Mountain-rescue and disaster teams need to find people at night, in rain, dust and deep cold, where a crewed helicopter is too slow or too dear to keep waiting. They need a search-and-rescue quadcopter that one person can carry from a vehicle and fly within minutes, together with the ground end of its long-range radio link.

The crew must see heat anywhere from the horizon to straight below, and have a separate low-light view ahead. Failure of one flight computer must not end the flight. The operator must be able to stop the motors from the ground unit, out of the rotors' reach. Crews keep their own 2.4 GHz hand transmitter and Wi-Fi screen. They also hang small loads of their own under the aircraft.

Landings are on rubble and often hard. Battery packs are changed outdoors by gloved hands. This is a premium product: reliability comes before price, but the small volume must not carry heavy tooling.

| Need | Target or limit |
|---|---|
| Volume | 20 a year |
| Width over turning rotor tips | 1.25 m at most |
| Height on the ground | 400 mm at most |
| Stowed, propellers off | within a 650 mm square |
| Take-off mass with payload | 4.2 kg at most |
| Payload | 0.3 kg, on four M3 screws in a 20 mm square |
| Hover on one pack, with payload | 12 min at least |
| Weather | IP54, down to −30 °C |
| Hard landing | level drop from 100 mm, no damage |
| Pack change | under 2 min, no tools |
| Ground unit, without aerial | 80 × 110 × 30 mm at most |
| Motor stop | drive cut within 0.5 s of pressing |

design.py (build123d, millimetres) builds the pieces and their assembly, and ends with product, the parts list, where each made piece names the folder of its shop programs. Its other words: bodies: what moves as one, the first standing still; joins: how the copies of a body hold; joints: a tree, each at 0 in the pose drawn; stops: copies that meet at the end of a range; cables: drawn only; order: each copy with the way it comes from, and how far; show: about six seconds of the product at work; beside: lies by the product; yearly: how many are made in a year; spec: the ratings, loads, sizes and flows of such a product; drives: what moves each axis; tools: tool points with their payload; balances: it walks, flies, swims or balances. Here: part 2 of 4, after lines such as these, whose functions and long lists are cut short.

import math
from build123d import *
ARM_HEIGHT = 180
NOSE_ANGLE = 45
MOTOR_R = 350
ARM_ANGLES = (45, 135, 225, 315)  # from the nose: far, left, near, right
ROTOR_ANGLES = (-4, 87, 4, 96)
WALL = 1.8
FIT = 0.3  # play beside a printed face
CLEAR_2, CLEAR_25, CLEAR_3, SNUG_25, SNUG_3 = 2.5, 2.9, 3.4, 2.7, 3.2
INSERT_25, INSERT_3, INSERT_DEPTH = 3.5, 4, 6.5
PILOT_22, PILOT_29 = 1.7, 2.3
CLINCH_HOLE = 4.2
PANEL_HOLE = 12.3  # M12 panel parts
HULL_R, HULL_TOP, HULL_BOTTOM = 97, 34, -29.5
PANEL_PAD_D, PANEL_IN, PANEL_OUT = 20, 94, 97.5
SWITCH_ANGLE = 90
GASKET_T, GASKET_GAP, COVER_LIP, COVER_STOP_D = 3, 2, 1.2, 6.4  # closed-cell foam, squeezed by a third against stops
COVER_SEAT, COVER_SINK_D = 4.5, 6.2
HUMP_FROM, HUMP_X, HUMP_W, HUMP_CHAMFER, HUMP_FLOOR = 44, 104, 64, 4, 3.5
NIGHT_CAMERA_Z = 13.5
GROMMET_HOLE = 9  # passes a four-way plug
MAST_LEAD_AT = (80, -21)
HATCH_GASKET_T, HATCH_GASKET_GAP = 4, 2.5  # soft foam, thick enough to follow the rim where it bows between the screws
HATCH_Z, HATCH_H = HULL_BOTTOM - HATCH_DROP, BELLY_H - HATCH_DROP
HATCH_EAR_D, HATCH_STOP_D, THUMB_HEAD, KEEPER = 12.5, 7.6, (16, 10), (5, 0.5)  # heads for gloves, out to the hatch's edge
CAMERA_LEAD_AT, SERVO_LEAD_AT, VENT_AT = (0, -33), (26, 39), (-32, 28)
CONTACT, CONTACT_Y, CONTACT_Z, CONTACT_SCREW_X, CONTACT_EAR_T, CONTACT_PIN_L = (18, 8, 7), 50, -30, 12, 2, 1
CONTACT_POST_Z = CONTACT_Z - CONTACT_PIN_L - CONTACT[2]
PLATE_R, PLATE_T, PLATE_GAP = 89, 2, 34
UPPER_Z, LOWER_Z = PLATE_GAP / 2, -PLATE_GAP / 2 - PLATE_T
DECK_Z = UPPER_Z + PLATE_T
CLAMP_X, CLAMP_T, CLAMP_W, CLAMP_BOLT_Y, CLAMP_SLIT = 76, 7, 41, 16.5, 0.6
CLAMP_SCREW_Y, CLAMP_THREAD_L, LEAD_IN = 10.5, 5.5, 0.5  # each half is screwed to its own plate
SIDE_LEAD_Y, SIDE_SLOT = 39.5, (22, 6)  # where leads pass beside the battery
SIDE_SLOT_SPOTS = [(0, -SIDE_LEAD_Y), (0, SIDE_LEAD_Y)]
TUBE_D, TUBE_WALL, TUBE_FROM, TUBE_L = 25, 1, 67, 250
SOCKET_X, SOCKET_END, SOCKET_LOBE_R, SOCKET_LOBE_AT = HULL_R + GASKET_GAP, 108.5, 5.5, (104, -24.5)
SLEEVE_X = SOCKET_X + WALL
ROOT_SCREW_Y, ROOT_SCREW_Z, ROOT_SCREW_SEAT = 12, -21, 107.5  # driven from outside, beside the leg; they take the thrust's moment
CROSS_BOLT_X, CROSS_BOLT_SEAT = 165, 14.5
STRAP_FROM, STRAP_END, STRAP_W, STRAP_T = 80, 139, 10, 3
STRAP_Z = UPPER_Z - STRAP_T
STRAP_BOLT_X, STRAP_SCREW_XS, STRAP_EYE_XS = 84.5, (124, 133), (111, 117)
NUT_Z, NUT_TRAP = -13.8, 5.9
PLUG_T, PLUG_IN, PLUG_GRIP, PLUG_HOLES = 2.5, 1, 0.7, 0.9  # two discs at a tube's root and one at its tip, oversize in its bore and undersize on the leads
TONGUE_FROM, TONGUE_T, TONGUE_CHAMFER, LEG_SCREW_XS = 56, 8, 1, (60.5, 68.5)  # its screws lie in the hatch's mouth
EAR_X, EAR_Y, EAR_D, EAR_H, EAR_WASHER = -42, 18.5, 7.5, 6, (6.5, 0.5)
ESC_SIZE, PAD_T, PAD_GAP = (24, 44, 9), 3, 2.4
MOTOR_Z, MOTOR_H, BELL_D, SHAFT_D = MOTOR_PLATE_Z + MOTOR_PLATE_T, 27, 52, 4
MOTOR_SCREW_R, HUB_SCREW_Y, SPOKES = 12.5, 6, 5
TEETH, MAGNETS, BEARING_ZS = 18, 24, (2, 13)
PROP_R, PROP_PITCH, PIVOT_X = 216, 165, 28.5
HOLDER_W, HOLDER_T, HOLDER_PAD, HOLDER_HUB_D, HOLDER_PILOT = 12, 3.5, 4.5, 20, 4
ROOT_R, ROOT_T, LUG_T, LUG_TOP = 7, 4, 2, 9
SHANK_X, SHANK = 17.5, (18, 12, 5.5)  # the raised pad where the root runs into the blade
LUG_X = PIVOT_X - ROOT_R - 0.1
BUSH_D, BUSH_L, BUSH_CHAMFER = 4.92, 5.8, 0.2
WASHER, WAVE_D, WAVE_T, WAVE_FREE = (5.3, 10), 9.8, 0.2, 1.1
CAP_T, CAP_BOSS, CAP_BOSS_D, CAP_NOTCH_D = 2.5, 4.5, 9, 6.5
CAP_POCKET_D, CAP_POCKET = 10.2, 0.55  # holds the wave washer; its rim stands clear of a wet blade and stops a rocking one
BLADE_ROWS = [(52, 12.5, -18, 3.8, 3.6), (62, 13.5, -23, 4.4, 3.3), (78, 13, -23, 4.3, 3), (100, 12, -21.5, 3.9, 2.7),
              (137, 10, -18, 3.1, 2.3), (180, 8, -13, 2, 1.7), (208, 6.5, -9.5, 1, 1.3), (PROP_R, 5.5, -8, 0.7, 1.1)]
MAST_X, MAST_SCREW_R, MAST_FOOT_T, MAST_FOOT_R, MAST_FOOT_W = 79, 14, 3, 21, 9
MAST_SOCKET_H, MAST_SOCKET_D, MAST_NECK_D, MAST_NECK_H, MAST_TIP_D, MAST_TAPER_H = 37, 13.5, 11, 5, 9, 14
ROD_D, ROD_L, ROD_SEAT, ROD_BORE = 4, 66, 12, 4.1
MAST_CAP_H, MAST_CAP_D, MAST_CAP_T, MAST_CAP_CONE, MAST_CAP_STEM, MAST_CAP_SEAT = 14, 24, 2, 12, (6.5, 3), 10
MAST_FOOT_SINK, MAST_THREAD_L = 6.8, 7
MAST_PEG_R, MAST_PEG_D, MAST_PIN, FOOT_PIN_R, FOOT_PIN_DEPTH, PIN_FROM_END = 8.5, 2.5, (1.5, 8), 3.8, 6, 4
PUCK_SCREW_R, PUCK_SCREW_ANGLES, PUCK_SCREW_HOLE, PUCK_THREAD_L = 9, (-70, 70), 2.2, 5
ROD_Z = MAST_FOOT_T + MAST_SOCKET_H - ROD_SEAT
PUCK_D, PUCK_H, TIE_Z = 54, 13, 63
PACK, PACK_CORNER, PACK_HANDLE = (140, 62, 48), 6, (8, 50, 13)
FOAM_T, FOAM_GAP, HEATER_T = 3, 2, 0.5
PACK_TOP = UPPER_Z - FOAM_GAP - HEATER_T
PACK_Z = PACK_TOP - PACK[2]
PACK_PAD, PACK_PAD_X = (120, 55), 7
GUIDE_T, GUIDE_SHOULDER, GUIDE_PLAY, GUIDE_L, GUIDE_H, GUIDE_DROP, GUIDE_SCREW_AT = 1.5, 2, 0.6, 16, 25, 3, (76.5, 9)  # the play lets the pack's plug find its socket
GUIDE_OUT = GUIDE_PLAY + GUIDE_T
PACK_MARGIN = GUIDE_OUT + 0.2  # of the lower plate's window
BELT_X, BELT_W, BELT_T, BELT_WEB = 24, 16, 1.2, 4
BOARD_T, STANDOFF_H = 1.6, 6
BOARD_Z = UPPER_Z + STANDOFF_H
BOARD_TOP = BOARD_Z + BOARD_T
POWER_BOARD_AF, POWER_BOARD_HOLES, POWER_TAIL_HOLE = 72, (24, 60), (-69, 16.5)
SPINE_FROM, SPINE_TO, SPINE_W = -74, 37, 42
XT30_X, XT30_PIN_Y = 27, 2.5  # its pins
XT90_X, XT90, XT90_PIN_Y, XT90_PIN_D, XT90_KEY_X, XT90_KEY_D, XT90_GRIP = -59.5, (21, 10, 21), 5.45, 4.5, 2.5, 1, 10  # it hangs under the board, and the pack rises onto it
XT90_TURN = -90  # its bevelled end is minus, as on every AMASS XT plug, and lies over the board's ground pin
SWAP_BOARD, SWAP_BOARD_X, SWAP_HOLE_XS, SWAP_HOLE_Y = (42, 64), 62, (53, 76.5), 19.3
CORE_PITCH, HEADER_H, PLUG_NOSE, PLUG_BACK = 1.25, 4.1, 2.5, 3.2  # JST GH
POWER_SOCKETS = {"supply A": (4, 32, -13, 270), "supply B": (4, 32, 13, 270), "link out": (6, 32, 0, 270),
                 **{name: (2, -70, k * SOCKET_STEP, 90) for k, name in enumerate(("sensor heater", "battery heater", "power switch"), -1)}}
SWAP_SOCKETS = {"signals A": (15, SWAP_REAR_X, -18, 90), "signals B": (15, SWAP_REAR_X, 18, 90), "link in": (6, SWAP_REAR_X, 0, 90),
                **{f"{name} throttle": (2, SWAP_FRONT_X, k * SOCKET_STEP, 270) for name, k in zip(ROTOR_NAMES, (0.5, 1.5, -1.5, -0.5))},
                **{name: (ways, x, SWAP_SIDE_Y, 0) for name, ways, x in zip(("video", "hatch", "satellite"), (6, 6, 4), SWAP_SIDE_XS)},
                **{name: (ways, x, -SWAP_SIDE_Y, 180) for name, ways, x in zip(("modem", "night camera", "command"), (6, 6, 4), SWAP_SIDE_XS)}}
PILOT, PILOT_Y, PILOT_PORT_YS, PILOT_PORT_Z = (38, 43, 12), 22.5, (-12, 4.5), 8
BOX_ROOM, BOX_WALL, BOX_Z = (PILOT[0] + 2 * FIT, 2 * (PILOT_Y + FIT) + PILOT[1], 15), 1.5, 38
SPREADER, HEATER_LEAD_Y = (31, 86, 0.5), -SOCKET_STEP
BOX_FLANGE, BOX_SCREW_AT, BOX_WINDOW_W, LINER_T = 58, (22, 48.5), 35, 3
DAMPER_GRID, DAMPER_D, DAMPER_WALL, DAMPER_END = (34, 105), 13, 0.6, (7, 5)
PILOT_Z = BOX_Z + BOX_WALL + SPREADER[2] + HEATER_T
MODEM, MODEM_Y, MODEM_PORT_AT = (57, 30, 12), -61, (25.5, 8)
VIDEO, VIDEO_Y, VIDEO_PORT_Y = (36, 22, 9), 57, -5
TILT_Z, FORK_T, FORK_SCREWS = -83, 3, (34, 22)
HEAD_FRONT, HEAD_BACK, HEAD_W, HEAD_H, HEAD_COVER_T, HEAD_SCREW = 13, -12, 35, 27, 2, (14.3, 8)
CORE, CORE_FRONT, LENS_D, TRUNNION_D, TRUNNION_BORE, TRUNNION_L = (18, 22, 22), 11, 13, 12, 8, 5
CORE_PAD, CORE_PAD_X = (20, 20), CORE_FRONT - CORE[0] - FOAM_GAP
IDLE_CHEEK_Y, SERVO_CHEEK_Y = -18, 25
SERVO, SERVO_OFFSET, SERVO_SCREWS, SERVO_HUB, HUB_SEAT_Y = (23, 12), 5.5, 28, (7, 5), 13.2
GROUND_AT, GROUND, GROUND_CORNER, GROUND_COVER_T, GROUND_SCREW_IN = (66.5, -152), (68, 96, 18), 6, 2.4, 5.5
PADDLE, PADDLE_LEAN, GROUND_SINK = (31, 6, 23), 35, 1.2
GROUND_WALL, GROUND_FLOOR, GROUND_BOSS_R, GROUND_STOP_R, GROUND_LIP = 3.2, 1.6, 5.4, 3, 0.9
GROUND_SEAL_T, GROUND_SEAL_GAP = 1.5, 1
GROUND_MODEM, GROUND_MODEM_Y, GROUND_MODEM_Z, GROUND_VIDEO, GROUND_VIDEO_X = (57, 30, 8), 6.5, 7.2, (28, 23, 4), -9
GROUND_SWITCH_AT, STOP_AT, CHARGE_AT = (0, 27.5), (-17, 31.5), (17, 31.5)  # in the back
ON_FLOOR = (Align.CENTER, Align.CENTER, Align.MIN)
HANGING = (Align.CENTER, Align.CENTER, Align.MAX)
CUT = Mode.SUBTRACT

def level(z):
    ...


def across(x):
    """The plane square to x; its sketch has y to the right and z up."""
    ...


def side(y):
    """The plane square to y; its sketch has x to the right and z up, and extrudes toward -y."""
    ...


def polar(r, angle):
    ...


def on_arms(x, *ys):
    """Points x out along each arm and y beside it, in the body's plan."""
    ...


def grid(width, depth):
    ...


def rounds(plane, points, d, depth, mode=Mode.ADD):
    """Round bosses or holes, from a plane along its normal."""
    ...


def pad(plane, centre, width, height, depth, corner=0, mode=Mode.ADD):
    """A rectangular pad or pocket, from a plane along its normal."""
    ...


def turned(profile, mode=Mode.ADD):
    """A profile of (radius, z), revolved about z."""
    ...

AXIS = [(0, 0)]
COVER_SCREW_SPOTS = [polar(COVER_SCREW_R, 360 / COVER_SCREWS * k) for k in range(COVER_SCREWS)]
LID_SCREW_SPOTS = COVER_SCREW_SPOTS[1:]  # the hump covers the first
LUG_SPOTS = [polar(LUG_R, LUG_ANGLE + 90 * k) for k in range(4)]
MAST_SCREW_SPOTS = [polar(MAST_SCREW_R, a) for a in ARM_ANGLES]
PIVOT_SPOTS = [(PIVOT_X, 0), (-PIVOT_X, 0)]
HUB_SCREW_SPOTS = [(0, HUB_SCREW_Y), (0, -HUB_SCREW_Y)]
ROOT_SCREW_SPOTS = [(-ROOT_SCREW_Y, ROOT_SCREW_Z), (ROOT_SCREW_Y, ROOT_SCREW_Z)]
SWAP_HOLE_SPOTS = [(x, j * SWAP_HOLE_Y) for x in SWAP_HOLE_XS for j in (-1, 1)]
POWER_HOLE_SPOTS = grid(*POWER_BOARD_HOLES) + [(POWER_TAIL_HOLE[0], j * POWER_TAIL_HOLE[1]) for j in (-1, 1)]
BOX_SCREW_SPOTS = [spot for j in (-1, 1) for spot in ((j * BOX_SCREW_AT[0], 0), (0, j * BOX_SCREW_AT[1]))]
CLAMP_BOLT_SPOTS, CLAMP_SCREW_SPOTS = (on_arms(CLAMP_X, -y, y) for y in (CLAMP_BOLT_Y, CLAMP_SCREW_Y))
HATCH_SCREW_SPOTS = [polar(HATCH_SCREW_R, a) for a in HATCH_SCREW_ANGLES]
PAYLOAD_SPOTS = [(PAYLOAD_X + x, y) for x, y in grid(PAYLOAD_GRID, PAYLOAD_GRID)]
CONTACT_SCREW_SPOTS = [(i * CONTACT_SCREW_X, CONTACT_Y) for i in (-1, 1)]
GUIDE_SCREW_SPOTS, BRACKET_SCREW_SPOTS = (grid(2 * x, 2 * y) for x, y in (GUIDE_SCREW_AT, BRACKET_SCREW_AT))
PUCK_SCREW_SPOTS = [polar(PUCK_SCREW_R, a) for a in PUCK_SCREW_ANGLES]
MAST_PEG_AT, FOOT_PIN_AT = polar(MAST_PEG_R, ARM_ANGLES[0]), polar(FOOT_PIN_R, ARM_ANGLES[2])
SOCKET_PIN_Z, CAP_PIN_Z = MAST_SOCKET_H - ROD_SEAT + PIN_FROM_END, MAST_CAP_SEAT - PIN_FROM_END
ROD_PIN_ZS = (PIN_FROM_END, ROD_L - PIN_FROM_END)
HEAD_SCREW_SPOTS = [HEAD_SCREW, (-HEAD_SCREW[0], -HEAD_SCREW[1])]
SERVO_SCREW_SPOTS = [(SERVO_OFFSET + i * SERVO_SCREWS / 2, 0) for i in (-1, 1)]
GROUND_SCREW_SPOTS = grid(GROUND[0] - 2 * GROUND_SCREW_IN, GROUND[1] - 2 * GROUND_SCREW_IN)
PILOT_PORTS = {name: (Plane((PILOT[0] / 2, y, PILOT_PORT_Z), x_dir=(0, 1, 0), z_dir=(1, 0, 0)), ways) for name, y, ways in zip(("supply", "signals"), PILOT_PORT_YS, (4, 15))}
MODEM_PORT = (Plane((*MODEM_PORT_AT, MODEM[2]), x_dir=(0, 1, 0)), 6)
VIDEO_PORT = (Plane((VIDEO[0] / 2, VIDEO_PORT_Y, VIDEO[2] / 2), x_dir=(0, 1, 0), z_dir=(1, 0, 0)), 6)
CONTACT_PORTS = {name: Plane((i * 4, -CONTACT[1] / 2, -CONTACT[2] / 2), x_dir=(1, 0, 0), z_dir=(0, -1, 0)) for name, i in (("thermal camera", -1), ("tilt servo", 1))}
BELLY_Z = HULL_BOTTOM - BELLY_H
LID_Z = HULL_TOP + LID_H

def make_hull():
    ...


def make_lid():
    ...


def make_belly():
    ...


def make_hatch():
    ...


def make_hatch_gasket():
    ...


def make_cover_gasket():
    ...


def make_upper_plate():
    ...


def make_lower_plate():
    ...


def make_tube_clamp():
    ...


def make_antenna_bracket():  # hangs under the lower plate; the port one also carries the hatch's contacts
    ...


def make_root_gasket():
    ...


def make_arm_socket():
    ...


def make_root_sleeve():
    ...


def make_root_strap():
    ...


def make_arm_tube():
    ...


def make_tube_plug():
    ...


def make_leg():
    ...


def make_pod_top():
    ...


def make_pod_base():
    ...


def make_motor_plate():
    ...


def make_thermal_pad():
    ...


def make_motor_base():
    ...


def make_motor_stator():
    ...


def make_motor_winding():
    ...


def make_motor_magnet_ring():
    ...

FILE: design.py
def make_motor_bell():
    r = BELL_D / 2
    with BuildPart() as bell:
        turned([(SHAFT_D / 2, 17), (2.8, 17), (2.8, 20), (7, 20), (7, 15.6), (8, 15.6), (8, 20), (10, 21.5), (10, 23.5), (23, 18.4), (23, 17.5), (r, 17.5),
                (r, 18.3), (r - 1, 19.3), (23, 19.8), (10, 26), (9.5, MOTOR_H), (SHAFT_D / 2, MOTOR_H)])  # the skirt is the bearings' dust labyrinth
        with BuildSketch(level(17)) as windows:
            Circle(22.6)
            Circle(11.5, mode=CUT)
            with PolarLocations(15, SPOKES, 33):
                Rectangle(20, 7, mode=CUT)
            fillet(windows.vertices(), 2)
        extrude(amount=10, mode=CUT)
        rounds(level(MOTOR_H), HUB_SCREW_SPOTS, 3, -6, CUT)
    return bell.part


def make_motor_shaft():
    with BuildPart() as shaft:
        r = SHAFT_D / 2
        turned([(0, 0.4), (r, 0.4), (r, 1.3), (2.8, 1.3), (2.8, BEARING_ZS[0]), (r, BEARING_ZS[0]), (r, MOTOR_H), (r - 0.02, MOTOR_H), (r - 0.02, MOTOR_H + 2.7), (r - 0.3, MOTOR_H + 3), (0, MOTOR_H + 3)])  # with its clip
    return shaft.part


def make_ring(bore, outside, height):
    """A washer, or one ring of a ball bearing."""
    with BuildPart() as ring:
        Cylinder(outside / 2, height, align=ON_FLOOR)
        Hole(bore / 2)
    return ring.part


# ---------------------------------------------------------------- propeller

def make_blade_holder():
    with BuildPart() as holder:
        with BuildSketch() as outline:
            SlotCenterToCenter(2 * PIVOT_X, HOLDER_W)
            Circle(HOLDER_HUB_D / 2)
            fillet(outline.vertices().filter_by_position(Axis.X, -HOLDER_HUB_D / 2, HOLDER_HUB_D / 2), 4)
        extrude(amount=LUG_TOP)
        pad(level(HOLDER_T), (0, 0), 2 * (LUG_X - LUG_T), 2 * HOLDER_HUB_D, LUG_TOP, mode=CUT)
        for way in (1, -1):  # what stands between the cuts stops the blades
            pad(level(HOLDER_PAD), (way * (LUG_X + HOLDER_W), 0), 2 * HOLDER_W, 2 * HOLDER_W, LUG_TOP, mode=CUT)
        rounds(Plane.XY, AXIS, HOLDER_PILOT, HOLDER_T, CUT)
        rounds(Plane.XY, HUB_SCREW_SPOTS, SNUG_3, HOLDER_T, CUT)
        rounds(Plane.XY, PIVOT_SPOTS, 3, HOLDER_PAD, CUT)  # M3
    return holder.part


def make_holder_cap():
    with BuildPart() as cap:
        with BuildSketch():
            SlotCenterToCenter(2 * PIVOT_X, HOLDER_W)
            with Locations(*HUB_SCREW_SPOTS):  # the hub screws and their key pass here
                Circle(CAP_NOTCH_D / 2, mode=CUT)
        extrude(amount=CAP_T)
        rounds(Plane.XY, PIVOT_SPOTS, CAP_BOSS_D, CAP_BOSS)
        rounds(Plane.XY, PIVOT_SPOTS, SNUG_3, CAP_BOSS, CUT)
        rounds(Plane.XY, PIVOT_SPOTS, CAP_POCKET_D, CAP_POCKET, CUT)
    return cap.part


def make_pivot_bush():
    with BuildPart() as bush:
        Cylinder(BUSH_D / 2, BUSH_L, align=ON_FLOOR)
        chamfer(bush.edges().filter_by(GeomType.CIRCLE), BUSH_CHAMFER)
        Hole(SNUG_3 / 2)
    return bush.part


def make_wave_washer():  # at its free height; the cap presses it down to 0.8
    r, bow = WAVE_D / 2, WAVE_FREE - WAVE_T
    with BuildPart() as washer:
        with BuildSketch(Plane.XZ):
            with BuildLine():
                lower = ThreePointArc((-r, bow), (0, 0), (r, bow))
                upper = ThreePointArc((-r, WAVE_FREE), (0, WAVE_T), (r, WAVE_FREE))
                Line(lower @ 0, upper @ 0)
                Line(lower @ 1, upper @ 1)
            make_face()
        extrude(amount=r, both=True)
        add(make_ring(WASHER[0], WAVE_D, WAVE_FREE), mode=Mode.INTERSECT)
    return washer.part


def blade_section(radius, lead, trail, lead_z, trail_z, thickness, blunt):
    """An upper and a lower face between the leading and the trailing edge; blunt 1 is the root's rectangle, 0 an aerofoil."""
    stations = (0, 0.06, 0.3, 0.65, 1)
    upper, lower = (0.08, 0.5, 0.92, 0.66, 0.08), (-0.08, -0.14, -0.08, 0.05, -0.08)
    faces = [[(lead + (trail - lead) * s, lead_z + (trail_z - lead_z) * s + thickness * (h + (flat - h) * blunt)) for s, h in zip(stations, heights)]
             for heights, flat in ((upper, 0.5), (lower, -0.5))]
    with BuildSketch(across(radius - PIVOT_X)) as section:
        with BuildLine():
            for points in faces:
                add(Edge.make_spline([Vector(p) for p in points], parameters=list(stations)))
            Line(faces[0][0], faces[1][0])
            Line(faces[0][-1], faces[1][-1])
        make_face()
    return section.sketch


def make_blade(hand):
    """A folding blade about its pivot; hand 1 leads toward +y."""
    neck, middle = PIVOT_X + 8, ROOT_T / 2
    sections = [blade_section(neck, ROOT_R, -ROOT_R, middle, middle, ROOT_T, 1), blade_section(neck + 8, 9.5, -9, middle + 1, middle - 1, ROOT_T, 0.7)]
    for radius, lead, trail, lead_z, thickness in BLADE_ROWS:
        fall = (lead - trail) * min(PROP_PITCH / (2 * math.pi * radius), 0.36)
        sections.append(blade_section(radius, lead, trail, lead_z, lead_z - fall, thickness, 0))
    with BuildPart() as blade:
        loft(sections)
        with BuildSketch():
            Circle(ROOT_R)
            Rectangle(neck - PIVOT_X, 2 * ROOT_R, align=(Align.MIN, Align.CENTER))
        extrude(amount=ROOT_T)
        with BuildSketch(level(ROOT_T + 0.3)):
            with Locations((SHANK_X, 0)):
                SlotOverall(*SHANK[:2])
        extrude(amount=-SHANK[2])
        rounds(Plane.XY, AXIS, 5, ROOT_T, CUT)
        if hand < 0:
            mirror(about=Plane.XZ, mode=Mode.REPLACE)
    return blade.part


# ---------------------------------------------------------------- mast

def make_mast_foot():
    with BuildPart() as foot:
        with BuildSketch() as cross:
            for angle in ARM_ANGLES[:2]:
                SlotOverall(2 * MAST_FOOT_R, MAST_FOOT_W, rotation=angle)
            fillet(cross.vertices().sort_by_distance((0, 0, 0))[:4], 4)
            with Locations(*MAST_SCREW_SPOTS):
                Circle(CLEAR_3 / 2, mode=CUT)
            with Locations(MAST_PEG_AT):
                Circle((MAST_PEG_D + 0.5) / 2, mode=CUT)
            with Locations(FOOT_PIN_AT):
                Circle(MAST_PIN[0] / 2, mode=CUT)
        extrude(amount=MAST_FOOT_T)
        with Locations(Plane((0, 0, 0), z_dir=(0, 0, -1))):
            CounterSinkHole(CLEAR_3 / 2, MAST_FOOT_SINK / 2, counter_sink_angle=90)
    return foot.part


def make_mast_socket():
    r, neck = MAST_SOCKET_D / 2, MAST_NECK_D / 2
    with BuildPart() as socket:
        turned([(0, 0), (neck, 0), (neck, MAST_NECK_H - (r - neck)), (r, MAST_NECK_H), (r, MAST_SOCKET_H - MAST_TAPER_H), (MAST_TIP_D / 2, MAST_SOCKET_H), (0, MAST_SOCKET_H)])
        rounds(level(MAST_SOCKET_H), AXIS, ROD_BORE, -ROD_SEAT, CUT)
        rounds(Plane.XY, AXIS, 3, MAST_THREAD_L, CUT)  # M3
        rounds(Plane.XY, AXIS, 2.5, MAST_THREAD_L + 3, CUT)
        rounds(Plane.XY, [FOOT_PIN_AT], MAST_PIN[0], FOOT_PIN_DEPTH + 0.5, CUT)
        rounds(across(-r), [(0, SOCKET_PIN_Z)], MAST_PIN[0], 2 * r, CUT)
    return socket.part


def make_mast_rod():
    with BuildPart() as rod:
        Cylinder(ROD_D / 2, ROD_L, align=ON_FLOOR)
        rounds(across(-ROD_D), [(0, z) for z in ROD_PIN_ZS], MAST_PIN[0], 2 * ROD_D, CUT)
    return rod.part


def make_mast_cap():
    under = MAST_CAP_H - MAST_CAP_T
    with BuildPart() as cap:
        turned([(0, 0), (MAST_CAP_STEM[0] / 2, 0), (MAST_CAP_STEM[0] / 2, MAST_CAP_STEM[1]), (MAST_CAP_CONE / 2, under), (MAST_CAP_D / 2, under), (MAST_CAP_D / 2, MAST_CAP_H), (0, MAST_CAP_H)])
        rounds(Plane.XY, AXIS, ROD_BORE, MAST_CAP_SEAT, CUT)
        rounds(across(-MAST_CAP_D / 2), [(0, CAP_PIN_Z)], MAST_PIN[0], MAST_CAP_D, CUT)
        rounds(level(under), PUCK_SCREW_SPOTS, PUCK_SCREW_HOLE, MAST_CAP_T, CUT)
    return cap.part


def make_satellite_receiver():
    r = PUCK_D / 2
    with BuildPart() as puck:
        with BuildSketch(Plane.XZ) as half:
            with BuildLine():
                Polyline((0, PUCK_H - 0.5), (0, 0), (r - 9, 0), (r + 2.5, 8.5))
                TangentArc((0, PUCK_H - 0.5), (r + 2.5, 8.5), tangent=(1, 0))
            make_face()
            fillet(half.vertices().sort_by(Axis.X)[-1], 2.6)
        revolve(axis=Axis.Z)
        rounds(across(5 - r), [(0, 5.5)], 7, -6.5)  # the lead's boot
        rounds(Plane.XY, PUCK_SCREW_SPOTS, 2, PUCK_THREAD_L, CUT)  # M2
    return puck.part


def make_cable_tie():
    with BuildPart() as tie:
        with BuildSketch():
            with Locations((-1.8, 0)):
                SlotCenterToCenter(3.6, ROD_D + 1.6)
                SlotCenterToCenter(3.6, ROD_D, mode=CUT)
            with Locations((ROD_D / 2 + 2.4, 0)):
                Rectangle(4, 4)
        extrude(amount=2.5)
    return tie.part


# ---------------------------------------------------------------- battery and electronics

def make_block(size, corner=1.5):
    """A bought module, or a pad, of plain outline."""
    with BuildPart() as block:
        pad(Plane.XY, (0, 0), *size, corner=corner)
    return block.part


def make_battery():
    depth = PACK_TOP - (BOARD_Z - XT90[2]) + 1
    mouth = Plane((XT90_X, 0, PACK[2]), x_dir=(*polar(1, XT90_TURN), 0))
    with BuildPart() as pack:
        pad(Plane.XY, (0, 0), *PACK, corner=PACK_CORNER)
        fillet(pack.edges().filter_by(Plane.XY), 1.5)
        keyed(mouth, XT90[0] + 1.6, XT90[1] + 1.6, -depth, CUT)  # the well of its plug
        chamfer(pack.faces().sort_by(Axis.Z)[-1].inner_wires()[0].edges(), 1)
        pad(across(-PACK_HANDLE[0] / 2), (0, 0), PACK_HANDLE[1], 2 * PACK_HANDLE[2], PACK_HANDLE[0], corner=5)
        pad(across(-PACK_HANDLE[0] / 2), (0, (2.5 - PACK_HANDLE[2]) / 2), PACK_HANDLE[1] - 5, PACK_HANDLE[2] - 2.5, PACK_HANDLE[0], corner=2.5, mode=CUT)
    return pack.part


def make_battery_guide():
    """Hugs one end of the pack between the frame plates, and leads it onto its socket."""
    x, y = GUIDE_SCREW_AT
    bottom, screws = level(LOWER_Z - GUIDE_DROP), [(x, -y), (x, y)]
    room, end = (PACK[0] + 2 * GUIDE_PLAY, PACK[1] + 2 * GUIDE_PLAY), PACK[0] / 2 + GUIDE_OUT
    with BuildPart() as guide:
        pad(bottom, (0, 0), 2 * end, PACK[1] + 2 * GUIDE_OUT, GUIDE_H, corner=PACK_CORNER + GUIDE_OUT)
        shoulder = GUIDE_OUT + GUIDE_SHOULDER  # it stands on the plate, and takes the pack's sideways knocks
        pad(level(-UPPER_Z), (0, 0), PACK[0] + 2 * shoulder, PACK[1] + 2 * shoulder, GUIDE_H - GUIDE_DROP - PLATE_T, corner=PACK_CORNER + shoulder)
        pad(bottom, (0, 0), *room, GUIDE_H, corner=PACK_CORNER + GUIDE_PLAY, mode=CUT)
        chamfer(guide.faces().sort_by(Axis.Z)[0].inner_wires()[0].edges(), 0.7)
        split(bisect_by=across(end - GUIDE_L), keep=Keep.TOP)
        with BuildSketch(level(-UPPER_Z)):  # feet
            with Locations(*screws):
                Circle(3)
                Rectangle(x - end, 6, align=(Align.MAX, Align.CENTER))
        extrude(amount=10)
        rounds(level(-UPPER_Z), screws, PILOT_22, 10, CUT)
    return guide.part


def make_battery_strap():
    """Under the pack, and at each side round a web of the lower plate."""
    height, eye = LOWER_Z - PACK_Z, PACK_MARGIN - BELT_T + BELT_WEB + 0.2
    eyes = [(j * (PACK[1] / 2 + BELT_T + eye / 2), height + PLATE_T / 2) for j in (-1, 1)]
    with BuildPart() as strap:
        with BuildSketch(across(-BELT_W / 2)):
            with Locations((0, (height - BELT_T) / 2)):
                Rectangle(PACK[1] + 2 * BELT_T, height + BELT_T)
            with Locations((0, height / 2)):
                Rectangle(PACK[1], height, mode=CUT)
            with Locations(*eyes):
                RectangleRounded(eye + 2 * BELT_T, PLATE_T + 2 * BELT_T, BELT_T)
                Rectangle(eye, PLATE_T, mode=CUT)
        extrude(amount=BELT_W)
    return strap.part


def power_board_outline():
    with BuildSketch() as outline:
        RegularPolygon(POWER_BOARD_AF / 2, 8, major_radius=False, rotation=22.5)
        with Locations(((SPINE_FROM + SPINE_TO) / 2, 0)):
            Rectangle(SPINE_TO - SPINE_FROM, SPINE_W)
    return outline.sketch


def make_power_board():
    with BuildPart() as board:
        with BuildSketch():
            add(power_board_outline())
            with Locations(*POWER_HOLE_SPOTS):
                Circle(SNUG_3 / 2, mode=CUT)
            with Locations(*on_arms(XT30_X, -XT30_PIN_Y, XT30_PIN_Y)):
                Circle(1.9 / 2, mode=CUT)
            with Locations((XT90_X, -XT90_PIN_Y), (XT90_X, XT90_PIN_Y)):
                Circle(XT90_PIN_D / 2, mode=CUT)
            with Locations((XT90_X - XT90_KEY_X, 0), (XT90_X + XT90_KEY_X, 0)):
                Circle(XT90_KEY_D / 2, mode=CUT)
        extrude(amount=BOARD_T)
    return board.part


def make_changeover_board():
    with BuildPart() as board:
        with BuildSketch():
            Rectangle(*SWAP_BOARD)
            with Locations(*[(x - SWAP_BOARD_X, y) for x, y in SWAP_HOLE_SPOTS]):
                Circle(SNUG_3 / 2, mode=CUT)
        extrude(amount=BOARD_T)
    return board.part


def keyed(plane, width, height, depth, mode=Mode.ADD):
    """The outline of an XT plug: two corners of one end are bevelled, so that it goes in one way only."""
    with BuildSketch(plane) as outline:
        Rectangle(width, height)
        chamfer(outline.vertices().group_by(Axis.X)[-1], height / 4)
    extrude(outline.sketch, amount=depth, dir=plane.z_dir, mode=mode)


def make_xt30_socket():  # AMASS XT30PW-F, from its pins
    with BuildPart() as socket:
        pad(across(4), (0, 0), 10.2, 5.2, 5)
        keyed(across(9), 9, 4, 5)
        pad(across(-1), (0, -1), 7, 3.2, 5)
        rounds(Plane.XY, [(0, -XT30_PIN_Y), (0, XT30_PIN_Y)], 1.6, -5.2)
    return socket.part


def make_xt30_plug():  # AMASS XT30U-M, from the socket's pins
    with BuildPart() as plug:
        keyed(across(9.2), 10.4, 5.4, 11)
        keyed(across(9.2), 8.96, 3.96, 5, CUT)
    return plug.part


def make_xt90_socket():  # AMASS XT90(2+2)PB-M, hanging from the board's underside
    mouth = level(-XT90[2])
    with BuildPart() as socket:
        keyed(mouth, *XT90)
        keyed(mouth, XT90[0] - 2, XT90[1] - 2, XT90_GRIP, CUT)
        rounds(Plane.XY, [(-XT90_PIN_Y, 0), (XT90_PIN_Y, 0)], XT90_PIN_D - 0.3, BOARD_T + 1)
        rounds(Plane.XY, [(0, -XT90_KEY_X), (0, XT90_KEY_X)], XT90_KEY_D - 0.2, BOARD_T + 1)
    return socket.part


def make_xt90_plug():  # AMASS XT90(2+2)-F, in the pack's well
    with BuildPart() as plug:
        keyed(level(-XT90[2] - 1), XT90[0] - 1.96, XT90[1] - 1.96, XT90_GRIP + 1)
        chamfer(plug.edges().group_by(Axis.Z)[-1], 0.8)
    return plug.part


def plug_width(ways):
    return (ways + 1) * CORE_PITCH


def plug_seat(plane, ways):
    """The keyed mouth that takes a latching plug, in a face whose normal points out."""
    keyed(plane, plug_width(ways) - 0.04, 2.56, -PLUG_NOSE, CUT)


def make_signal_socket(ways):  # JST GH, upright
    with BuildPart() as socket:
        pad(Plane.XY, (0, 0), plug_width(ways) + 2, 4.2, HEADER_H)
        plug_seat(level(HEADER_H), ways)
    return socket.part


def make_signal_plug(ways):  # JST GH, from the socket's mouth
    with BuildPart() as plug:
        pad(Plane.XY, (0, 0), plug_width(ways), 3, PLUG_BACK)
        pad(Plane.XY, (0, 1.5), plug_width(ways) - 1.5, 2, PLUG_BACK - 0.6)  # the latch's key
        keyed(Plane.XY, plug_width(ways), 2.6, -PLUG_NOSE)
    return plug.part


def make_module(size, *ports):
    """A bought module with its sockets, each a plane and a number of ways."""
    with BuildPart() as module:
        pad(Plane.XY, (0, 0), *size, corner=1.5)
        for plane, ways in ports:
            plug_seat(plane, ways)
    return module.part


def make_contact_block(pins):
    """One half of the hatch's connector, from its face backward: six pads, or six spring pins and two sockets."""
    ear = level(-CONTACT[2] if pins else -CONTACT_EAR_T)
    with BuildPart() as block:
        pad(level(-CONTACT[2]), (0, 0), *CONTACT, corner=1)
        with BuildSketch(ear):
            SlotCenterToCenter(2 * CONTACT_SCREW_X, 6)
            with GridLocations(2 * CONTACT_SCREW_X, 0, 2, 1):
                Circle(CLEAR_2 / 2, mode=CUT)
        extrude(amount=CONTACT_EAR_T)
        if pins:
            rounds(Plane.XY, [(2.54 * (k - 2.5), 0) for k in range(6)], 1.2, CONTACT_PIN_L)
            for plane in CONTACT_PORTS.values():
                plug_seat(plane, 4)
    return block.part


def make_damper():
    """A hollow ball between two threaded ends: it gives by the bending of its thin wall."""
    height, r, (end_d, end_h) = BOX_Z - DECK_Z, DAMPER_D / 2, DAMPER_END
    with BuildPart() as damper:
        with BuildSketch(Plane.XZ):
            with Locations((0, height / 2)):
                Ellipse(r, height / 2 - end_h + 1)
                Ellipse(r - DAMPER_WALL, height / 2 - end_h + 1 - DAMPER_WALL, mode=CUT)
            for z in (0, height - end_h):
                with Locations((0, z)):
                    Rectangle(end_d, end_h, align=(Align.CENTER, Align.MIN))
            split(bisect_by=Plane.YZ)
        revolve(axis=Axis.Z)
        rounds(Plane.XY, AXIS, 3, end_h - 0.7, CUT)
        rounds(level(height), AXIS, 3, 0.7 - end_h, CUT)
    return damper.part


def box_outline():
    with BuildSketch() as outline:
        RectangleRounded(BOX_ROOM[0] + 2 * BOX_WALL, BOX_ROOM[1] + 2 * BOX_WALL, 2.5)
        SlotCenterToCenter(2 * BOX_SCREW_AT[0], 6)
        SlotCenterToCenter(2 * BOX_SCREW_AT[1], 6, rotation=90)
    return outline.sketch


def make_sensor_box():
    height = BOX_WALL + BOX_ROOM[2]
    with BuildPart() as box:
        extrude(box_outline(), amount=height)
        pad(Plane.XY, (0, 0), BOX_ROOM[0] + 2 * BOX_WALL, 2 * BOX_FLANGE, 2, corner=5)
        with BuildSketch(level(BOX_WALL)):  # a pocket for each autopilot, between the walls and two ribs
            RectangleRounded(*BOX_ROOM[:2], 1)
            with GridLocations(BOX_ROOM[0], 0, 2, 1):
                Rectangle(BOX_ROOM[0] - SPREADER[0] - 2 * FIT, 2 * (PILOT_Y - FIT) - PILOT[1], mode=CUT)
        extrude(amount=BOX_ROOM[2], mode=CUT)
        with BuildSketch(level(PILOT_Z - BOX_Z + 2.5)):  # windows for the plugs and the fingers on their latches
            with Locations((BOX_ROOM[0] / 2, -PILOT_Y), (BOX_ROOM[0] / 2, PILOT_Y)):
                Rectangle(6, BOX_WINDOW_W)
        extrude(amount=height, mode=CUT)
        pad(level(BOX_WALL - 0.4), (-BOX_ROOM[0] / 2, HEATER_LEAD_Y), BOX_ROOM[0] - SPREADER[0], 3.6, height, mode=CUT)  # the heater's lead
        rounds(Plane.XY, grid(*DAMPER_GRID), CLEAR_3, 2, CUT)
        rounds(level(height), BOX_SCREW_SPOTS, PILOT_22, -9.5, CUT)
    return box.part


def make_heat_spreader():
    return make_block(SPREADER)


def make_sensor_lid():
    with BuildPart() as lid:
        extrude(box_outline(), amount=BOX_WALL)
        rounds(Plane.XY, BOX_SCREW_SPOTS, CLEAR_2, BOX_WALL, CUT)
    return lid.part


def make_sensor_liner():
    return make_block((SPREADER[0], SPREADER[1], LINER_T))


def make_battery_pad():
    return make_block((*PACK_PAD, FOAM_T), 3)


def make_panel_part(head_d, head_l, thread_l, body_d, body_l):
    """A sealed M12 panel part: head above z = 0, thread and body below."""
    with BuildPart() as part:
        rounds(Plane.XY, AXIS, head_d, head_l)
        chamfer(part.edges().sort_by(Axis.Z)[-1], 1)
        rounds(Plane.XY, AXIS, 12, -thread_l)
        if body_l:
            rounds(level(-thread_l), AXIS, body_d, -body_l)
    return part.part


def make_grommet(lead):  # slit, to go round a lead that has its plug on
    with BuildPart() as grommet:
        r = GROMMET_HOLE / 2
        turned([(lead / 2, -1), (r + 1.2, -1), (r + 1.2, 0), (r, 0), (r, WALL), (r + 1.2, WALL), (r + 1.2, WALL + 1), (lead / 2, WALL + 1)])
    return grommet.part


def make_slot_grommet():
    with BuildPart() as grommet:
        for z, height, grow in ((-0.8, 0.8, 2), (0, PLATE_T, 0), (PLATE_T, 0.8, 2)):
            with BuildSketch(level(z)):
                SlotOverall(SIDE_SLOT[0] + grow, SIDE_SLOT[1] + grow)
                SlotOverall(SIDE_SLOT[0] - 1.2, SIDE_SLOT[1] - 1.2, mode=CUT)
            extrude(amount=height)
    return grommet.part


# ---------------------------------------------------------------- camera mount

def make_camera_fork():
    top, cheek_r = BELLY_Z - TILT_Z, 10
    with BuildPart() as fork:
        with BuildSketch(side(IDLE_CHEEK_Y)):
            Circle(cheek_r)
            Polygon((-cheek_r, 0), (cheek_r, 0), (14, top - FORK_T), (14, top), (-14, top), (-14, top - FORK_T), align=None)
            Circle(TRUNNION_D / 2 + FIT, mode=CUT)
        extrude(amount=4)
        with BuildSketch(side(SERVO_CHEEK_Y + FORK_T)) as cheek:
            with Locations((SERVO_OFFSET, top)):
                Rectangle(SERVO_SCREWS + 7, top + cheek_r, align=(Align.CENTER, Align.MAX))
            fillet(cheek.vertices().group_by(Axis.Y)[0], 4)
            with Locations((SERVO_OFFSET, 0)):
                Rectangle(SERVO[0] + 2 * FIT, SERVO[1] + 2 * FIT, mode=CUT)
            with Locations(*SERVO_SCREW_SPOTS):
                Circle(CLEAR_2 / 2, mode=CUT)
        extrude(amount=FORK_T)
        near, far = IDLE_CHEEK_Y - 4, SERVO_CHEEK_Y + FORK_T
        pad(level(top), (0, (near + far) / 2), 2 * SERVO_OFFSET + SERVO_SCREWS + 7, far - near, -FORK_T)
        pad(level(top), (0, 0), 18, 26, -FORK_T, corner=4, mode=CUT)
        rounds(level(top), grid(*FORK_SCREWS), CLEAR_3, -FORK_T, CUT)
    return fork.part


def servo_hub(play):
    with BuildSketch() as hub:
        Circle(SERVO_HUB[0] / 2 + play)
        Rectangle(2 * SERVO_HUB[0], SERVO_HUB[1] + 2 * play, mode=Mode.INTERSECT)
    return hub.sketch


def make_camera_housing():
    with BuildPart() as housing:
        pad(across(HEAD_BACK), (0, 0), HEAD_W, HEAD_H, HEAD_FRONT - HEAD_BACK, corner=4)
        chamfer(housing.edges().group_by(Axis.X)[-1], 1.5)
        rounds(side(-HEAD_W / 2), AXIS, TRUNNION_D, TRUNNION_L)
        chamfer(housing.edges().group_by(Axis.Y)[0], 0.5)
        rounds(side(HEAD_W / 2), AXIS, 13, -2)
        pad(across(HEAD_BACK), (0, 0), CORE[1] + 2 * FIT, CORE[2] + 2 * FIT, CORE_FRONT - HEAD_BACK, mode=CUT)
        rounds(across(CORE_FRONT), AXIS, LENS_D + 2 * FIT, 2, CUT)
        rounds(side(HUB_SEAT_Y), AXIS, 5, HEAD_W + TRUNNION_L, CUT)  # the hub screw and its key
        rounds(side(0), AXIS, TRUNNION_BORE, HEAD_W, CUT)  # the camera's lead and its plug
        pad(across(HEAD_BACK), (-CORE[1] / 2, 0), 7, 3, -HEAD_BACK, mode=CUT)  # the lead's way while the camera slides in
        rounds(side(HEAD_W), AXIS, CLEAR_2, HEAD_W, CUT)
        extrude(side(HEAD_W / 2 + 2) * servo_hub(0.15), amount=5, mode=CUT)
        rounds(across(HEAD_BACK), HEAD_SCREW_SPOTS, PILOT_22, 9, CUT)
    return housing.part


def make_camera_back():
    with BuildPart() as back:
        pad(Plane.YZ, (0, 0), HEAD_W, HEAD_H, -HEAD_COVER_T, corner=4)
        pad(Plane.YZ, (0, 0), CORE[1] - FIT, CORE[2] - FIT, CORE_PAD_X - HEAD_BACK, corner=1)  # a spigot that carries the camera's pad
        rounds(Plane.YZ, HEAD_SCREW_SPOTS, CLEAR_2, -HEAD_COVER_T, CUT)
    return back.part


def make_camera_pad():  # presses the camera into its seat
    return make_block((*CORE_PAD, FOAM_T))


def make_thermal_camera():
    with BuildPart() as camera:
        pad(across(CORE_FRONT), (0, 0), CORE[1], CORE[2], -CORE[0], corner=1)
        rounds(across(CORE_FRONT), AXIS, LENS_D, 6)
        rounds(across(CORE_FRONT + 6), AXIS, LENS_D - 3, -1, CUT)
    return camera.part


def make_servo_case():
    flange = SERVO_CHEEK_Y + FORK_T
    with BuildPart() as case:
        pad(side(flange + 18), (SERVO_OFFSET, 0), *SERVO, 22, corner=1)
        pad(side(flange + 2), (SERVO_OFFSET, 0), SERVO_SCREWS + 5, SERVO[1], 2, corner=1)
        rounds(side(flange - 4), AXIS, 11.5, 4)
        rounds(side(flange - 8), AXIS, 4, -6, CUT)
        rounds(side(flange + 2), SERVO_SCREW_SPOTS, 2.3, 2, CUT)
    return case.part


def make_servo_output():
    with BuildPart() as output:
        extrude(side(HEAD_W / 2 + 2) * servo_hub(0), amount=5)
        rounds(side(HEAD_W / 2 + 2), AXIS, 3.9, -6)
        rounds(side(HEAD_W / 2 - 3), AXIS, 2, -6, CUT)  # M2
    return output.part


# ---------------------------------------------------------------- ground radio, lying on its back

def ground_outline(inset=0):
    with BuildSketch() as outline:
        Rectangle(GROUND[0] - 2 * inset, GROUND[1] - 2 * inset)
        fillet(outline.vertices().group_by(Axis.Y)[-1], GROUND_CORNER - inset)
    return outline.sketch


def ground_room(wall, boss_r):
    """The case's inside, or a parallel to it, round the corner screws."""
    with BuildSketch() as room:
        Rectangle(GROUND[0] - 2 * wall, GROUND[1] - 2 * wall)
        with Locations(*GROUND_SCREW_SPOTS):
            Circle(boss_r, mode=CUT)
        with GridLocations(GROUND[0] - GROUND_SCREW_IN, GROUND[1] - GROUND_SCREW_IN, 2, 2):
            Rectangle(GROUND_SCREW_IN, GROUND_SCREW_IN, mode=CUT)
        with GridLocations(GROUND[0] - GROUND_SCREW_IN, GROUND[1] - 2 * GROUND_SCREW_IN, 2, 2):
            Rectangle(GROUND_SCREW_IN, 2 * boss_r, mode=CUT)
        with GridLocations(GROUND[0] - 2 * GROUND_SCREW_IN, GROUND[1] - GROUND_SCREW_IN, 2, 2):
            Rectangle(2 * boss_r, GROUND_SCREW_IN, mode=CUT)
    return room.sketch


def make_ground_case():
    height = GROUND[2] - GROUND_COVER_T
    with BuildPart() as case:
        extrude(ground_outline(), amount=height)
        extrude(level(GROUND_FLOOR) * ground_room(GROUND_WALL, GROUND_BOSS_R), amount=height, mode=CUT)
        extrude(level(height) * ground_room(GROUND_LIP, GROUND_STOP_R), amount=-GROUND_SEAL_GAP, mode=CUT)  # the gasket's ledge
        for i in (-1, 1):  # ribs under the modem
            pad(Plane.XY, (i * (GROUND_MODEM[0] / 2 - 1.5), GROUND_MODEM_Y), 3, GROUND_MODEM[1] - 6, GROUND_MODEM_Z)
        rounds(level(height), GROUND_SCREW_SPOTS, INSERT_25, -6.5, CUT)
        rounds(side(GROUND[1] / 2), [(0, GROUND[2] / 2 - 1)], 6.5, GROUND_WALL, CUT)  # SMA bulkhead
        rounds(Plane.XY, [GROUND_SWITCH_AT], 7.4, GROUND_FLOOR, CUT)
        rounds(Plane.XY, [STOP_AT, CHARGE_AT], PANEL_HOLE, GROUND_FLOOR, CUT)
    return case.part


def make_ground_gasket():  # it runs inside the screws
    with BuildPart() as gasket:
        with BuildSketch():
            add(ground_room(GROUND_LIP + 0.2, GROUND_STOP_R + 0.2))
            add(ground_room(GROUND_WALL, GROUND_BOSS_R), mode=CUT)
        extrude(amount=GROUND_SEAL_T)
    return gasket.part


def make_ground_cover():
    with BuildPart() as cover:
        extrude(ground_outline(), amount=GROUND_COVER_T)
        with Locations(level(GROUND_COVER_T)):
            with Locations(*GROUND_SCREW_SPOTS):
                CounterBoreHole(CLEAR_25 / 2, 2.6, GROUND_SINK)
    return cover.part


def make_ground_antenna():
    width, thick, length = PADDLE
    lean = Vector(polar(length, 90 - PADDLE_LEAN))
    with BuildPart() as antenna:
        with BuildSketch(across(-width / 2)):
            Polygon((-thick, 0), (thick / 2, 0), (lean.X + thick / 2, lean.Y), (lean.X - 1, lean.Y + 3), align=None)
        extrude(amount=width)
        rounds(Plane.XY, AXIS, 6, -7)
    return antenna.part


def make_ground_switch():
    with BuildPart() as switch:
        pad(Plane.XY, (0, 0), 10, 10, -6, corner=1)
        rounds(Plane.XY, AXIS, 7, 5)
        rounds(level(5), AXIS, 4, 2)
    return switch.part

# ---------------------------------------------------------------- standard parts

def make_screw(kind, d, length):
    with BuildPart() as screw:
        r, tip = d / 2, 0.12 * d
        shank = [(0, -length), (r - tip, -length), (r, tip - length)]
        if kind == "ISO4762":
            head = {2: 1.9, 2.5: 2.25, 3: 2.75}[d]
            turned([*shank, (r, 0), (head, 0), (head, 0.9 * d), (head - 0.08 * d, d), (0, d)])
            top = d
        elif kind == "ISO7380":
            top = 0.55 * d
            turned([*shank, (r, 0), (0.95 * d, 0), (0.95 * d, 0.08 * d), (0.83 * d, 0.26 * d), (0.45 * d, top), (0, top)])
        elif kind == "ISO10642":
            top = 0
            turned([*shank, (r, -0.62 * d), (1.12 * d, 0), (0, 0)])
        else:  # thread-forming, pan head
            top = 0.83 * d
            turned([(0, -length), (0.3, -length), (r, 0.8 * d - length), (r, 0), (0.95 * d, 0), (0.95 * d, 0.48 * d), (0.62 * d, top), (0, top)])
        with BuildSketch(level(top)):
            if kind == "TAPPING":
                Rectangle(0.9 * d, 0.2 * d)
                Rectangle(0.2 * d, 0.9 * d)
            else:
                RegularPolygon({"ISO4762": 0.41, "ISO7380": 0.33, "ISO10642": 0.33}[kind] * d, 6, major_radius=False)
        extrude(amount=-0.4 * d, mode=CUT)
    return screw.part


def make_thumb_screw(d, length):
    with BuildPart() as screw:
        add(make_screw("ISO4762", d, length))
        rounds(Plane.XY, AXIS, *THUMB_HEAD)
        chamfer(screw.edges().sort_by(Axis.Z)[-1], LEAD_IN)
        with BuildSketch(level(THUMB_HEAD[1])):
            RegularPolygon(0.41 * d, 6, major_radius=False)
        extrude(amount=-0.6 * d, mode=CUT)
    return screw.part


def make_washer_screw(d, length):
    """A cap screw with a captive washer, from the washer's underside."""
    with BuildPart() as screw:
        with Locations((0, 0, EAR_WASHER[1])):
            add(make_screw("ISO4762", d, length))
        rounds(Plane.XY, AXIS, *EAR_WASHER)
    return screw.part


def make_pin(d, length):
    with BuildPart() as pin:
        Cylinder(d / 2, length)
        chamfer(pin.edges().filter_by(GeomType.CIRCLE), 0.2)
    return pin.part


def make_nut(d, flats, height, collar=0):
    with BuildPart() as nut:
        with BuildSketch():
            RegularPolygon(flats / 2, 6, major_radius=False)
        extrude(amount=height)
        if collar:
            rounds(level(height), AXIS, flats - 0.4, collar)
        Hole(d / 2)
    return nut.part


def make_insert(d, length):
    with BuildPart() as insert:
        Cylinder((d + 1) / 2, length, align=HANGING)
        Hole(d / 2)
    return insert.part


def make_clinch_nut():
    with BuildPart() as nut:
        turned([(1.5, -0.9), (CLINCH_HOLE / 2, -0.9), (CLINCH_HOLE / 2, 0), (3.15, 0), (3.15, 1.5), (1.5, 1.5)])
    return nut.part


# ---------------------------------------------------------------- places

FLIP = Rot(180, 0, 0)
OUTWARD, INWARD = Plane.YZ.location, Plane.YZ.location * FLIP  # a piece's z along or against x
BODY = Pos(0, 0, ARM_HEIGHT) * Rot(0, 0, NOSE_ANGLE)
ARMS = [BODY * Rot(0, 0, angle) for angle in ARM_ANGLES]
PODS = [arm * Pos(MOTOR_R, 0, 0) for arm in ARMS]
MOTORS = [pod * Pos(0, 0, MOTOR_Z) for pod in PODS]
ROTORS = [Pos(motor.position) * Rot(0, 0, angle) for motor, angle in zip(MOTORS, ROTOR_ANGLES)]
HUBS = [rotor * Pos(0, 0, MOTOR_H) for rotor in ROTORS]
PIVOTS = [hub * Rot(0, 0, 180 * j) * Pos(PIVOT_X, 0, 0) for hub in HUBS for j in range(2)]
MAST = BODY * Pos(MAST_X, 0, LID_Z)
HEAD = BODY * Pos(0, 0, TILT_Z)
SWITCH_SEAT = BODY * Rot(0, 0, SWITCH_ANGLE) * Pos(PANEL_OUT, 0, 0) * OUTWARD
NIGHT_SEAT = BODY * Pos(HUMP_X, 0, HULL_TOP + NIGHT_CAMERA_Z) * OUTWARD
VENT_SEAT = BODY * Pos(*VENT_AT, BELLY_Z) * FLIP
XT30_Z = BOARD_TOP + 2.6
BATTERY_SOCKET = BODY * Pos(XT90_X, 0, BOARD_Z) * Rot(0, 0, XT90_TURN)
PILOTS = {"A": BODY * Pos(0, -PILOT_Y, PILOT_Z), "B": BODY * Pos(0, PILOT_Y, PILOT_Z)}
MODEM_SEAT, VIDEO_SEAT = (BODY * Pos(0, y, -UPPER_Z) for y in (MODEM_Y, VIDEO_Y))
HATCH_PINS = BODY * Pos(0, CONTACT_Y, CONTACT_Z - CONTACT_PIN_L)
RADIO = Pos(GROUND_AT[0], GROUND_AT[1] + GROUND[2], GROUND[1] / 2) * Rot(90, 0, 0)
PADDLE_SEAT = RADIO * Pos(0, GROUND[1] / 2, GROUND[2] / 2 - 1) * Rot(-90, 0, 0)
STOP_SEAT, CHARGE_SEAT = (RADIO * Pos(*spot, 0) * FLIP for spot in (STOP_AT, CHARGE_AT))
PANEL_WALLS = [(SWITCH_SEAT, PANEL_OUT - PANEL_IN), (NIGHT_SEAT, WALL), (VENT_SEAT, WALL), (STOP_SEAT, GROUND_FLOOR), (CHARGE_SEAT, GROUND_FLOOR)]
MAST_PINS = [MAST * Pos(*FOOT_PIN_AT, MAST_FOOT_T + FOOT_PIN_DEPTH - MAST_PIN[1] / 2), *(MAST * Pos(0, 0, ROD_Z + z) * OUTWARD for z in ROD_PIN_ZS)]
BOX_TOP = BOX_Z + BOX_WALL + BOX_ROOM[2]
CAP_Z = HOLDER_PAD + BUSH_L - CAP_POCKET
# each latching plug: its ways, and the mouth of the socket that it sits in
BOARD_SOCKETS = {**POWER_SOCKETS, **SWAP_SOCKETS}
PLUGS = {**{name: (ways, BODY * Pos(x, y, BOARD_TOP + HEADER_H) * Rot(0, 0, turn)) for name, (ways, x, y, turn) in BOARD_SOCKETS.items()},
         **{f"autopilot {name} {pilot}": (ways, seat * plane.location) for pilot, seat in PILOTS.items() for name, (plane, ways) in PILOT_PORTS.items()},
         "modem port": (MODEM_PORT[1], MODEM_SEAT * MODEM_PORT[0].location), "video port": (VIDEO_PORT[1], VIDEO_SEAT * VIDEO_PORT[0].location),
         **{name: (4, HATCH_PINS * plane.location) for name, plane in CONTACT_PORTS.items()}}
WAYS = {2: "Two-way", 4: "Four-way", 6: "Six-way", 15: "Fifteen-way"}


def mouths(ways, names=PLUGS):
    return [PLUGS[name][1] for name in names if PLUGS[name][0] == ways]


def at(frames, spots, z):
    """A place for each spot of each frame, at the height z."""
    return [frame * Pos(*spot, z) for frame in (frames if isinstance(frames, list) else [frames]) for spot in spots]


if __name__ == "__main__":
    hull, lid, belly, cover_gasket = make_hull(), make_lid(), make_belly(), make_cover_gasket()
    upper_plate, lower_plate, tube_clamp = make_upper_plate(), make_lower_plate(), make_tube_clamp()
    root_gasket, arm_socket, root_sleeve, root_strap = make_root_gasket(), make_arm_socket(), make_root_sleeve(), make_root_strap()
    arm_tube, tube_plug, leg = make_arm_tube(), make_tube_plug(), make_leg()
    pod_top, pod_base, motor_plate, thermal_pad, esc = make_pod_top(), make_pod_base(), make_motor_plate(), make_thermal_pad(), make_block(ESC_SIZE)
    motor_base, stator, winding, magnet_ring = make_motor_base(), make_motor_stator(), make_motor_winding(), make_motor_magnet_ring()
    bell, shaft, inner_ring, outer_ring = make_motor_bell(), make_motor_shaft(), make_ring(4, 5.6, 4), make_ring(5.7, 9, 4)
    holder, holder_cap, bush, blades = make_blade_holder(), make_holder_cap(), make_pivot_bush(), {hand: make_blade(hand) for hand in (1, -1)}
    nylon_washer, wave_washer = make_ring(*WASHER, 1), make_wave_washer()
    battery_guide, battery_strap, damper, autopilot = make_battery_guide(), make_battery_strap(), make_damper(), make_module(PILOT, *PILOT_PORTS.values())
    sockets, plugs = {ways: Pos(0, 0, -HEADER_H) * make_signal_socket(ways) for ways in WAYS}, {ways: make_signal_plug(ways) for ways in WAYS}
    bracket, thumb_screw, keeper, ear_screw, mast_pin = make_antenna_bracket(), make_thumb_screw(3, 10), make_ring(3, *KEEPER), make_washer_screw(2.5, 12), make_pin(*MAST_PIN)
    xt30_socket, xt30_plug, grommet, slot_grommet = make_xt30_socket(), make_xt30_plug(), make_grommet(2), make_slot_grommet()
    m3_insert, m25_insert, clinch_nut, standoff = make_insert(3, 5), make_insert(2.5, 4), make_clinch_nut(), make_ring(3, CLINCH_HOLE, STANDOFF_H)
    lock_nut, panel_nut = make_nut(3, 5.5, 2.4, 1.6), make_nut(12, 15, 2.5)
    m3x8, m3x10, m3x14, m3x16, m3x35, m3x45 = (make_screw("ISO4762", 3, length) for length in (8, 10, 14, 16, 35, 45))
    m25x6, m25x16 = (make_screw("ISO4762", 2.5, length) for length in (6, 16))
    m2x6, m2x8, m2_nut = make_screw("ISO4762", 2, 6), make_screw("ISO4762", 2, 8), make_nut(2, 4, 1.6)
    button5, button6, button8, button12 = (make_screw("ISO7380", 3, length) for length in (5, 6, 8, 12))
    tapping29, tapping22 = make_screw("TAPPING", 2.9, 9.5), make_screw("TAPPING", 2.2, 9.5)

    assembly = Compound(children=[
        BODY * hull,  # Hull-1
        BODY * Pos(0, 0, HULL_TOP) * lid,  # Lid-1
        BODY * Pos(0, 0, HULL_BOTTOM) * belly,  # Belly-1
        *[BODY * Pos(0, 0, z) * cover_gasket for z in (HULL_TOP, HULL_BOTTOM - GASKET_T)],  # Cover gasket
        *[place * m3_insert for place in at(BODY, LID_SCREW_SPOTS, HULL_TOP)],  # Lid insert
        *[place * FLIP * m3_insert for place in at(BODY, COVER_SCREW_SPOTS, HULL_BOTTOM)],  # Belly insert
        *[place * m3x10 for place in at(BODY, LID_SCREW_SPOTS, HULL_TOP + COVER_SEAT)],  # Lid screw
        *[place * FLIP * m3x10 for place in at(BODY, COVER_SCREW_SPOTS, HULL_BOTTOM - COVER_SEAT)],  # Belly screw
        BODY * Pos(0, 0, HATCH_Z) * make_hatch(),  # Hatch-1
        BODY * Pos(0, 0, HATCH_Z + HATCH_GASKET_GAP - HATCH_GASKET_T) * make_hatch_gasket(),  # Hatch gasket-1
        *[place * FLIP * m3_insert for place in at(BODY, HATCH_SCREW_SPOTS, HATCH_Z)],  # Hatch insert
        *[place * FLIP * thumb_screw for place in at(BODY, HATCH_SCREW_SPOTS, HATCH_Z - COVER_SEAT)],  # Hatch screw
        *[place * keeper for place in at(BODY, HATCH_SCREW_SPOTS, HATCH_Z - KEEPER[1] - FIT)],  # Screw keeper
        *[place * FLIP * m3_insert for place in at(BODY, PAYLOAD_SPOTS, BELLY_Z)],  # Payload insert
        HATCH_PINS * make_contact_block(True),  # Hatch plug-1
        BODY * Pos(0, CONTACT_Y, CONTACT_Z) * FLIP * make_contact_block(False),  # Hatch socket-1
        *[place * tapping22 for place in at(BODY, CONTACT_SCREW_SPOTS, CONTACT_POST_Z + CONTACT_EAR_T)],  # Hatch plug screw
        *[place * FLIP * tapping22 for place in at(BODY, CONTACT_SCREW_SPOTS, CONTACT_Z)],  # Hatch socket screw
        SWITCH_SEAT * make_panel_part(16, 2, 10, 10, 8),  # Power switch-1
        NIGHT_SEAT * make_panel_part(15, 2, 9, 10.4, 14),  # Night camera-1
        VENT_SEAT * make_panel_part(16, 5, 6, 0, 0),  # Membrane vent-1
        *[seat * Pos(0, 0, -wall) * FLIP * panel_nut for seat, wall in PANEL_WALLS],  # Panel nut
        BODY * Pos(*MAST_LEAD_AT, LID_Z - WALL) * make_grommet(3),  # Lid grommet-1
        *[place * grommet for place in at(BODY, [CAMERA_LEAD_AT, SERVO_LEAD_AT], BELLY_Z)],  # Belly grommet

        BODY * Pos(0, 0, UPPER_Z) * upper_plate,  # Upper plate-1
        BODY * Pos(0, 0, LOWER_Z) * lower_plate,  # Lower plate-1
        *[place * slot_grommet for place in at(BODY, SIDE_SLOT_SPOTS, LOWER_Z)],  # Slot grommet
        *[place * tapping29 for place in at(BODY, LUG_SPOTS, DECK_Z)],  # Upper plate screw
        *[place * FLIP * tapping29 for place in at(BODY, LUG_SPOTS, LOWER_Z)],  # Lower plate screw
        *[arm * Pos(CLAMP_X - CLAMP_T / 2, 0, 0) * OUTWARD * Rot(0, 0, turn) * tube_clamp for arm in ARMS for turn in (180, 0)],  # Tube clamp
        *[place * m3x45 for place in at(BODY, CLAMP_BOLT_SPOTS, DECK_Z)],  # Clamp bolt
        *[place * FLIP * lock_nut for place in at(BODY, CLAMP_BOLT_SPOTS, LOWER_Z)],  # Clamp nut
        *[place * m25x6 for place in at(BODY, CLAMP_SCREW_SPOTS, DECK_Z)],  # Upper clamp screw
        *[place * FLIP * m25x6 for place in at(BODY, CLAMP_SCREW_SPOTS, LOWER_Z)],  # Lower clamp screw
        *[BODY * Pos(0, 0, LOWER_Z) * Rot(0, 0, turn) * bracket for turn in (0, 180)],  # Antenna bracket
        *[place * tapping22 for place in at(BODY, BRACKET_SCREW_SPOTS, -UPPER_Z)],  # Bracket screw

        *[arm * Pos(HULL_R, 0, 0) * OUTWARD * root_gasket for arm in ARMS],  # Root gasket
        *[arm * Pos(SOCKET_X, 0, 0) * arm_socket for arm in ARMS],  # Arm socket
        *[arm * Pos(SLEEVE_X, 0, 0) * root_sleeve for arm in ARMS],  # Root sleeve
        *[arm * Pos(HULL_R, *spot) * OUTWARD * m3_insert for arm in ARMS for spot in ROOT_SCREW_SPOTS],  # Root insert
        *[arm * Pos(ROOT_SCREW_SEAT, *spot) * OUTWARD * m3x16 for arm in ARMS for spot in ROOT_SCREW_SPOTS],  # Root screw
        *[arm * Pos(TUBE_FROM, 0, 0) * arm_tube for arm in ARMS],  # Arm tube
        *[arm * Pos(TUBE_FROM + x, 0, 0) * OUTWARD * tube_plug for arm in ARMS for x in (PLUG_IN + PLUG_T, PLUG_IN, TUBE_L - PLUG_IN - PLUG_T)],  # Tube plug
        *[arm * Pos(CROSS_BOLT_X, 0, CROSS_BOLT_SEAT) * m3x35 for arm in ARMS],  # Cross bolt
        *[arm * Pos(CROSS_BOLT_X, 0, -CROSS_BOLT_SEAT) * FLIP * lock_nut for arm in ARMS],  # Cross nut
        *[arm * Pos(STRAP_FROM, 0, STRAP_Z) * root_strap for arm in ARMS],  # Root strap
        *[arm * Pos(x, 0, UPPER_Z) * m3x35 for arm in ARMS for x in STRAP_SCREW_XS],  # Strap screw
        *[arm * Pos(x, 0, NUT_Z) * FLIP * lock_nut for arm in ARMS for x in STRAP_SCREW_XS],  # Strap nut
        *[arm * Pos(STRAP_BOLT_X, 0, DECK_Z) * button5 for arm in ARMS],  # Strap bolt
        *[arm * Pos(SLEEVE_X, 0, 0) * Rot(90, 0, 0) * leg for arm in ARMS],  # Leg
        *[arm * Pos(x, 0, -UPPER_Z) * clinch_nut for arm in ARMS for x in LEG_SCREW_XS],  # Leg nut
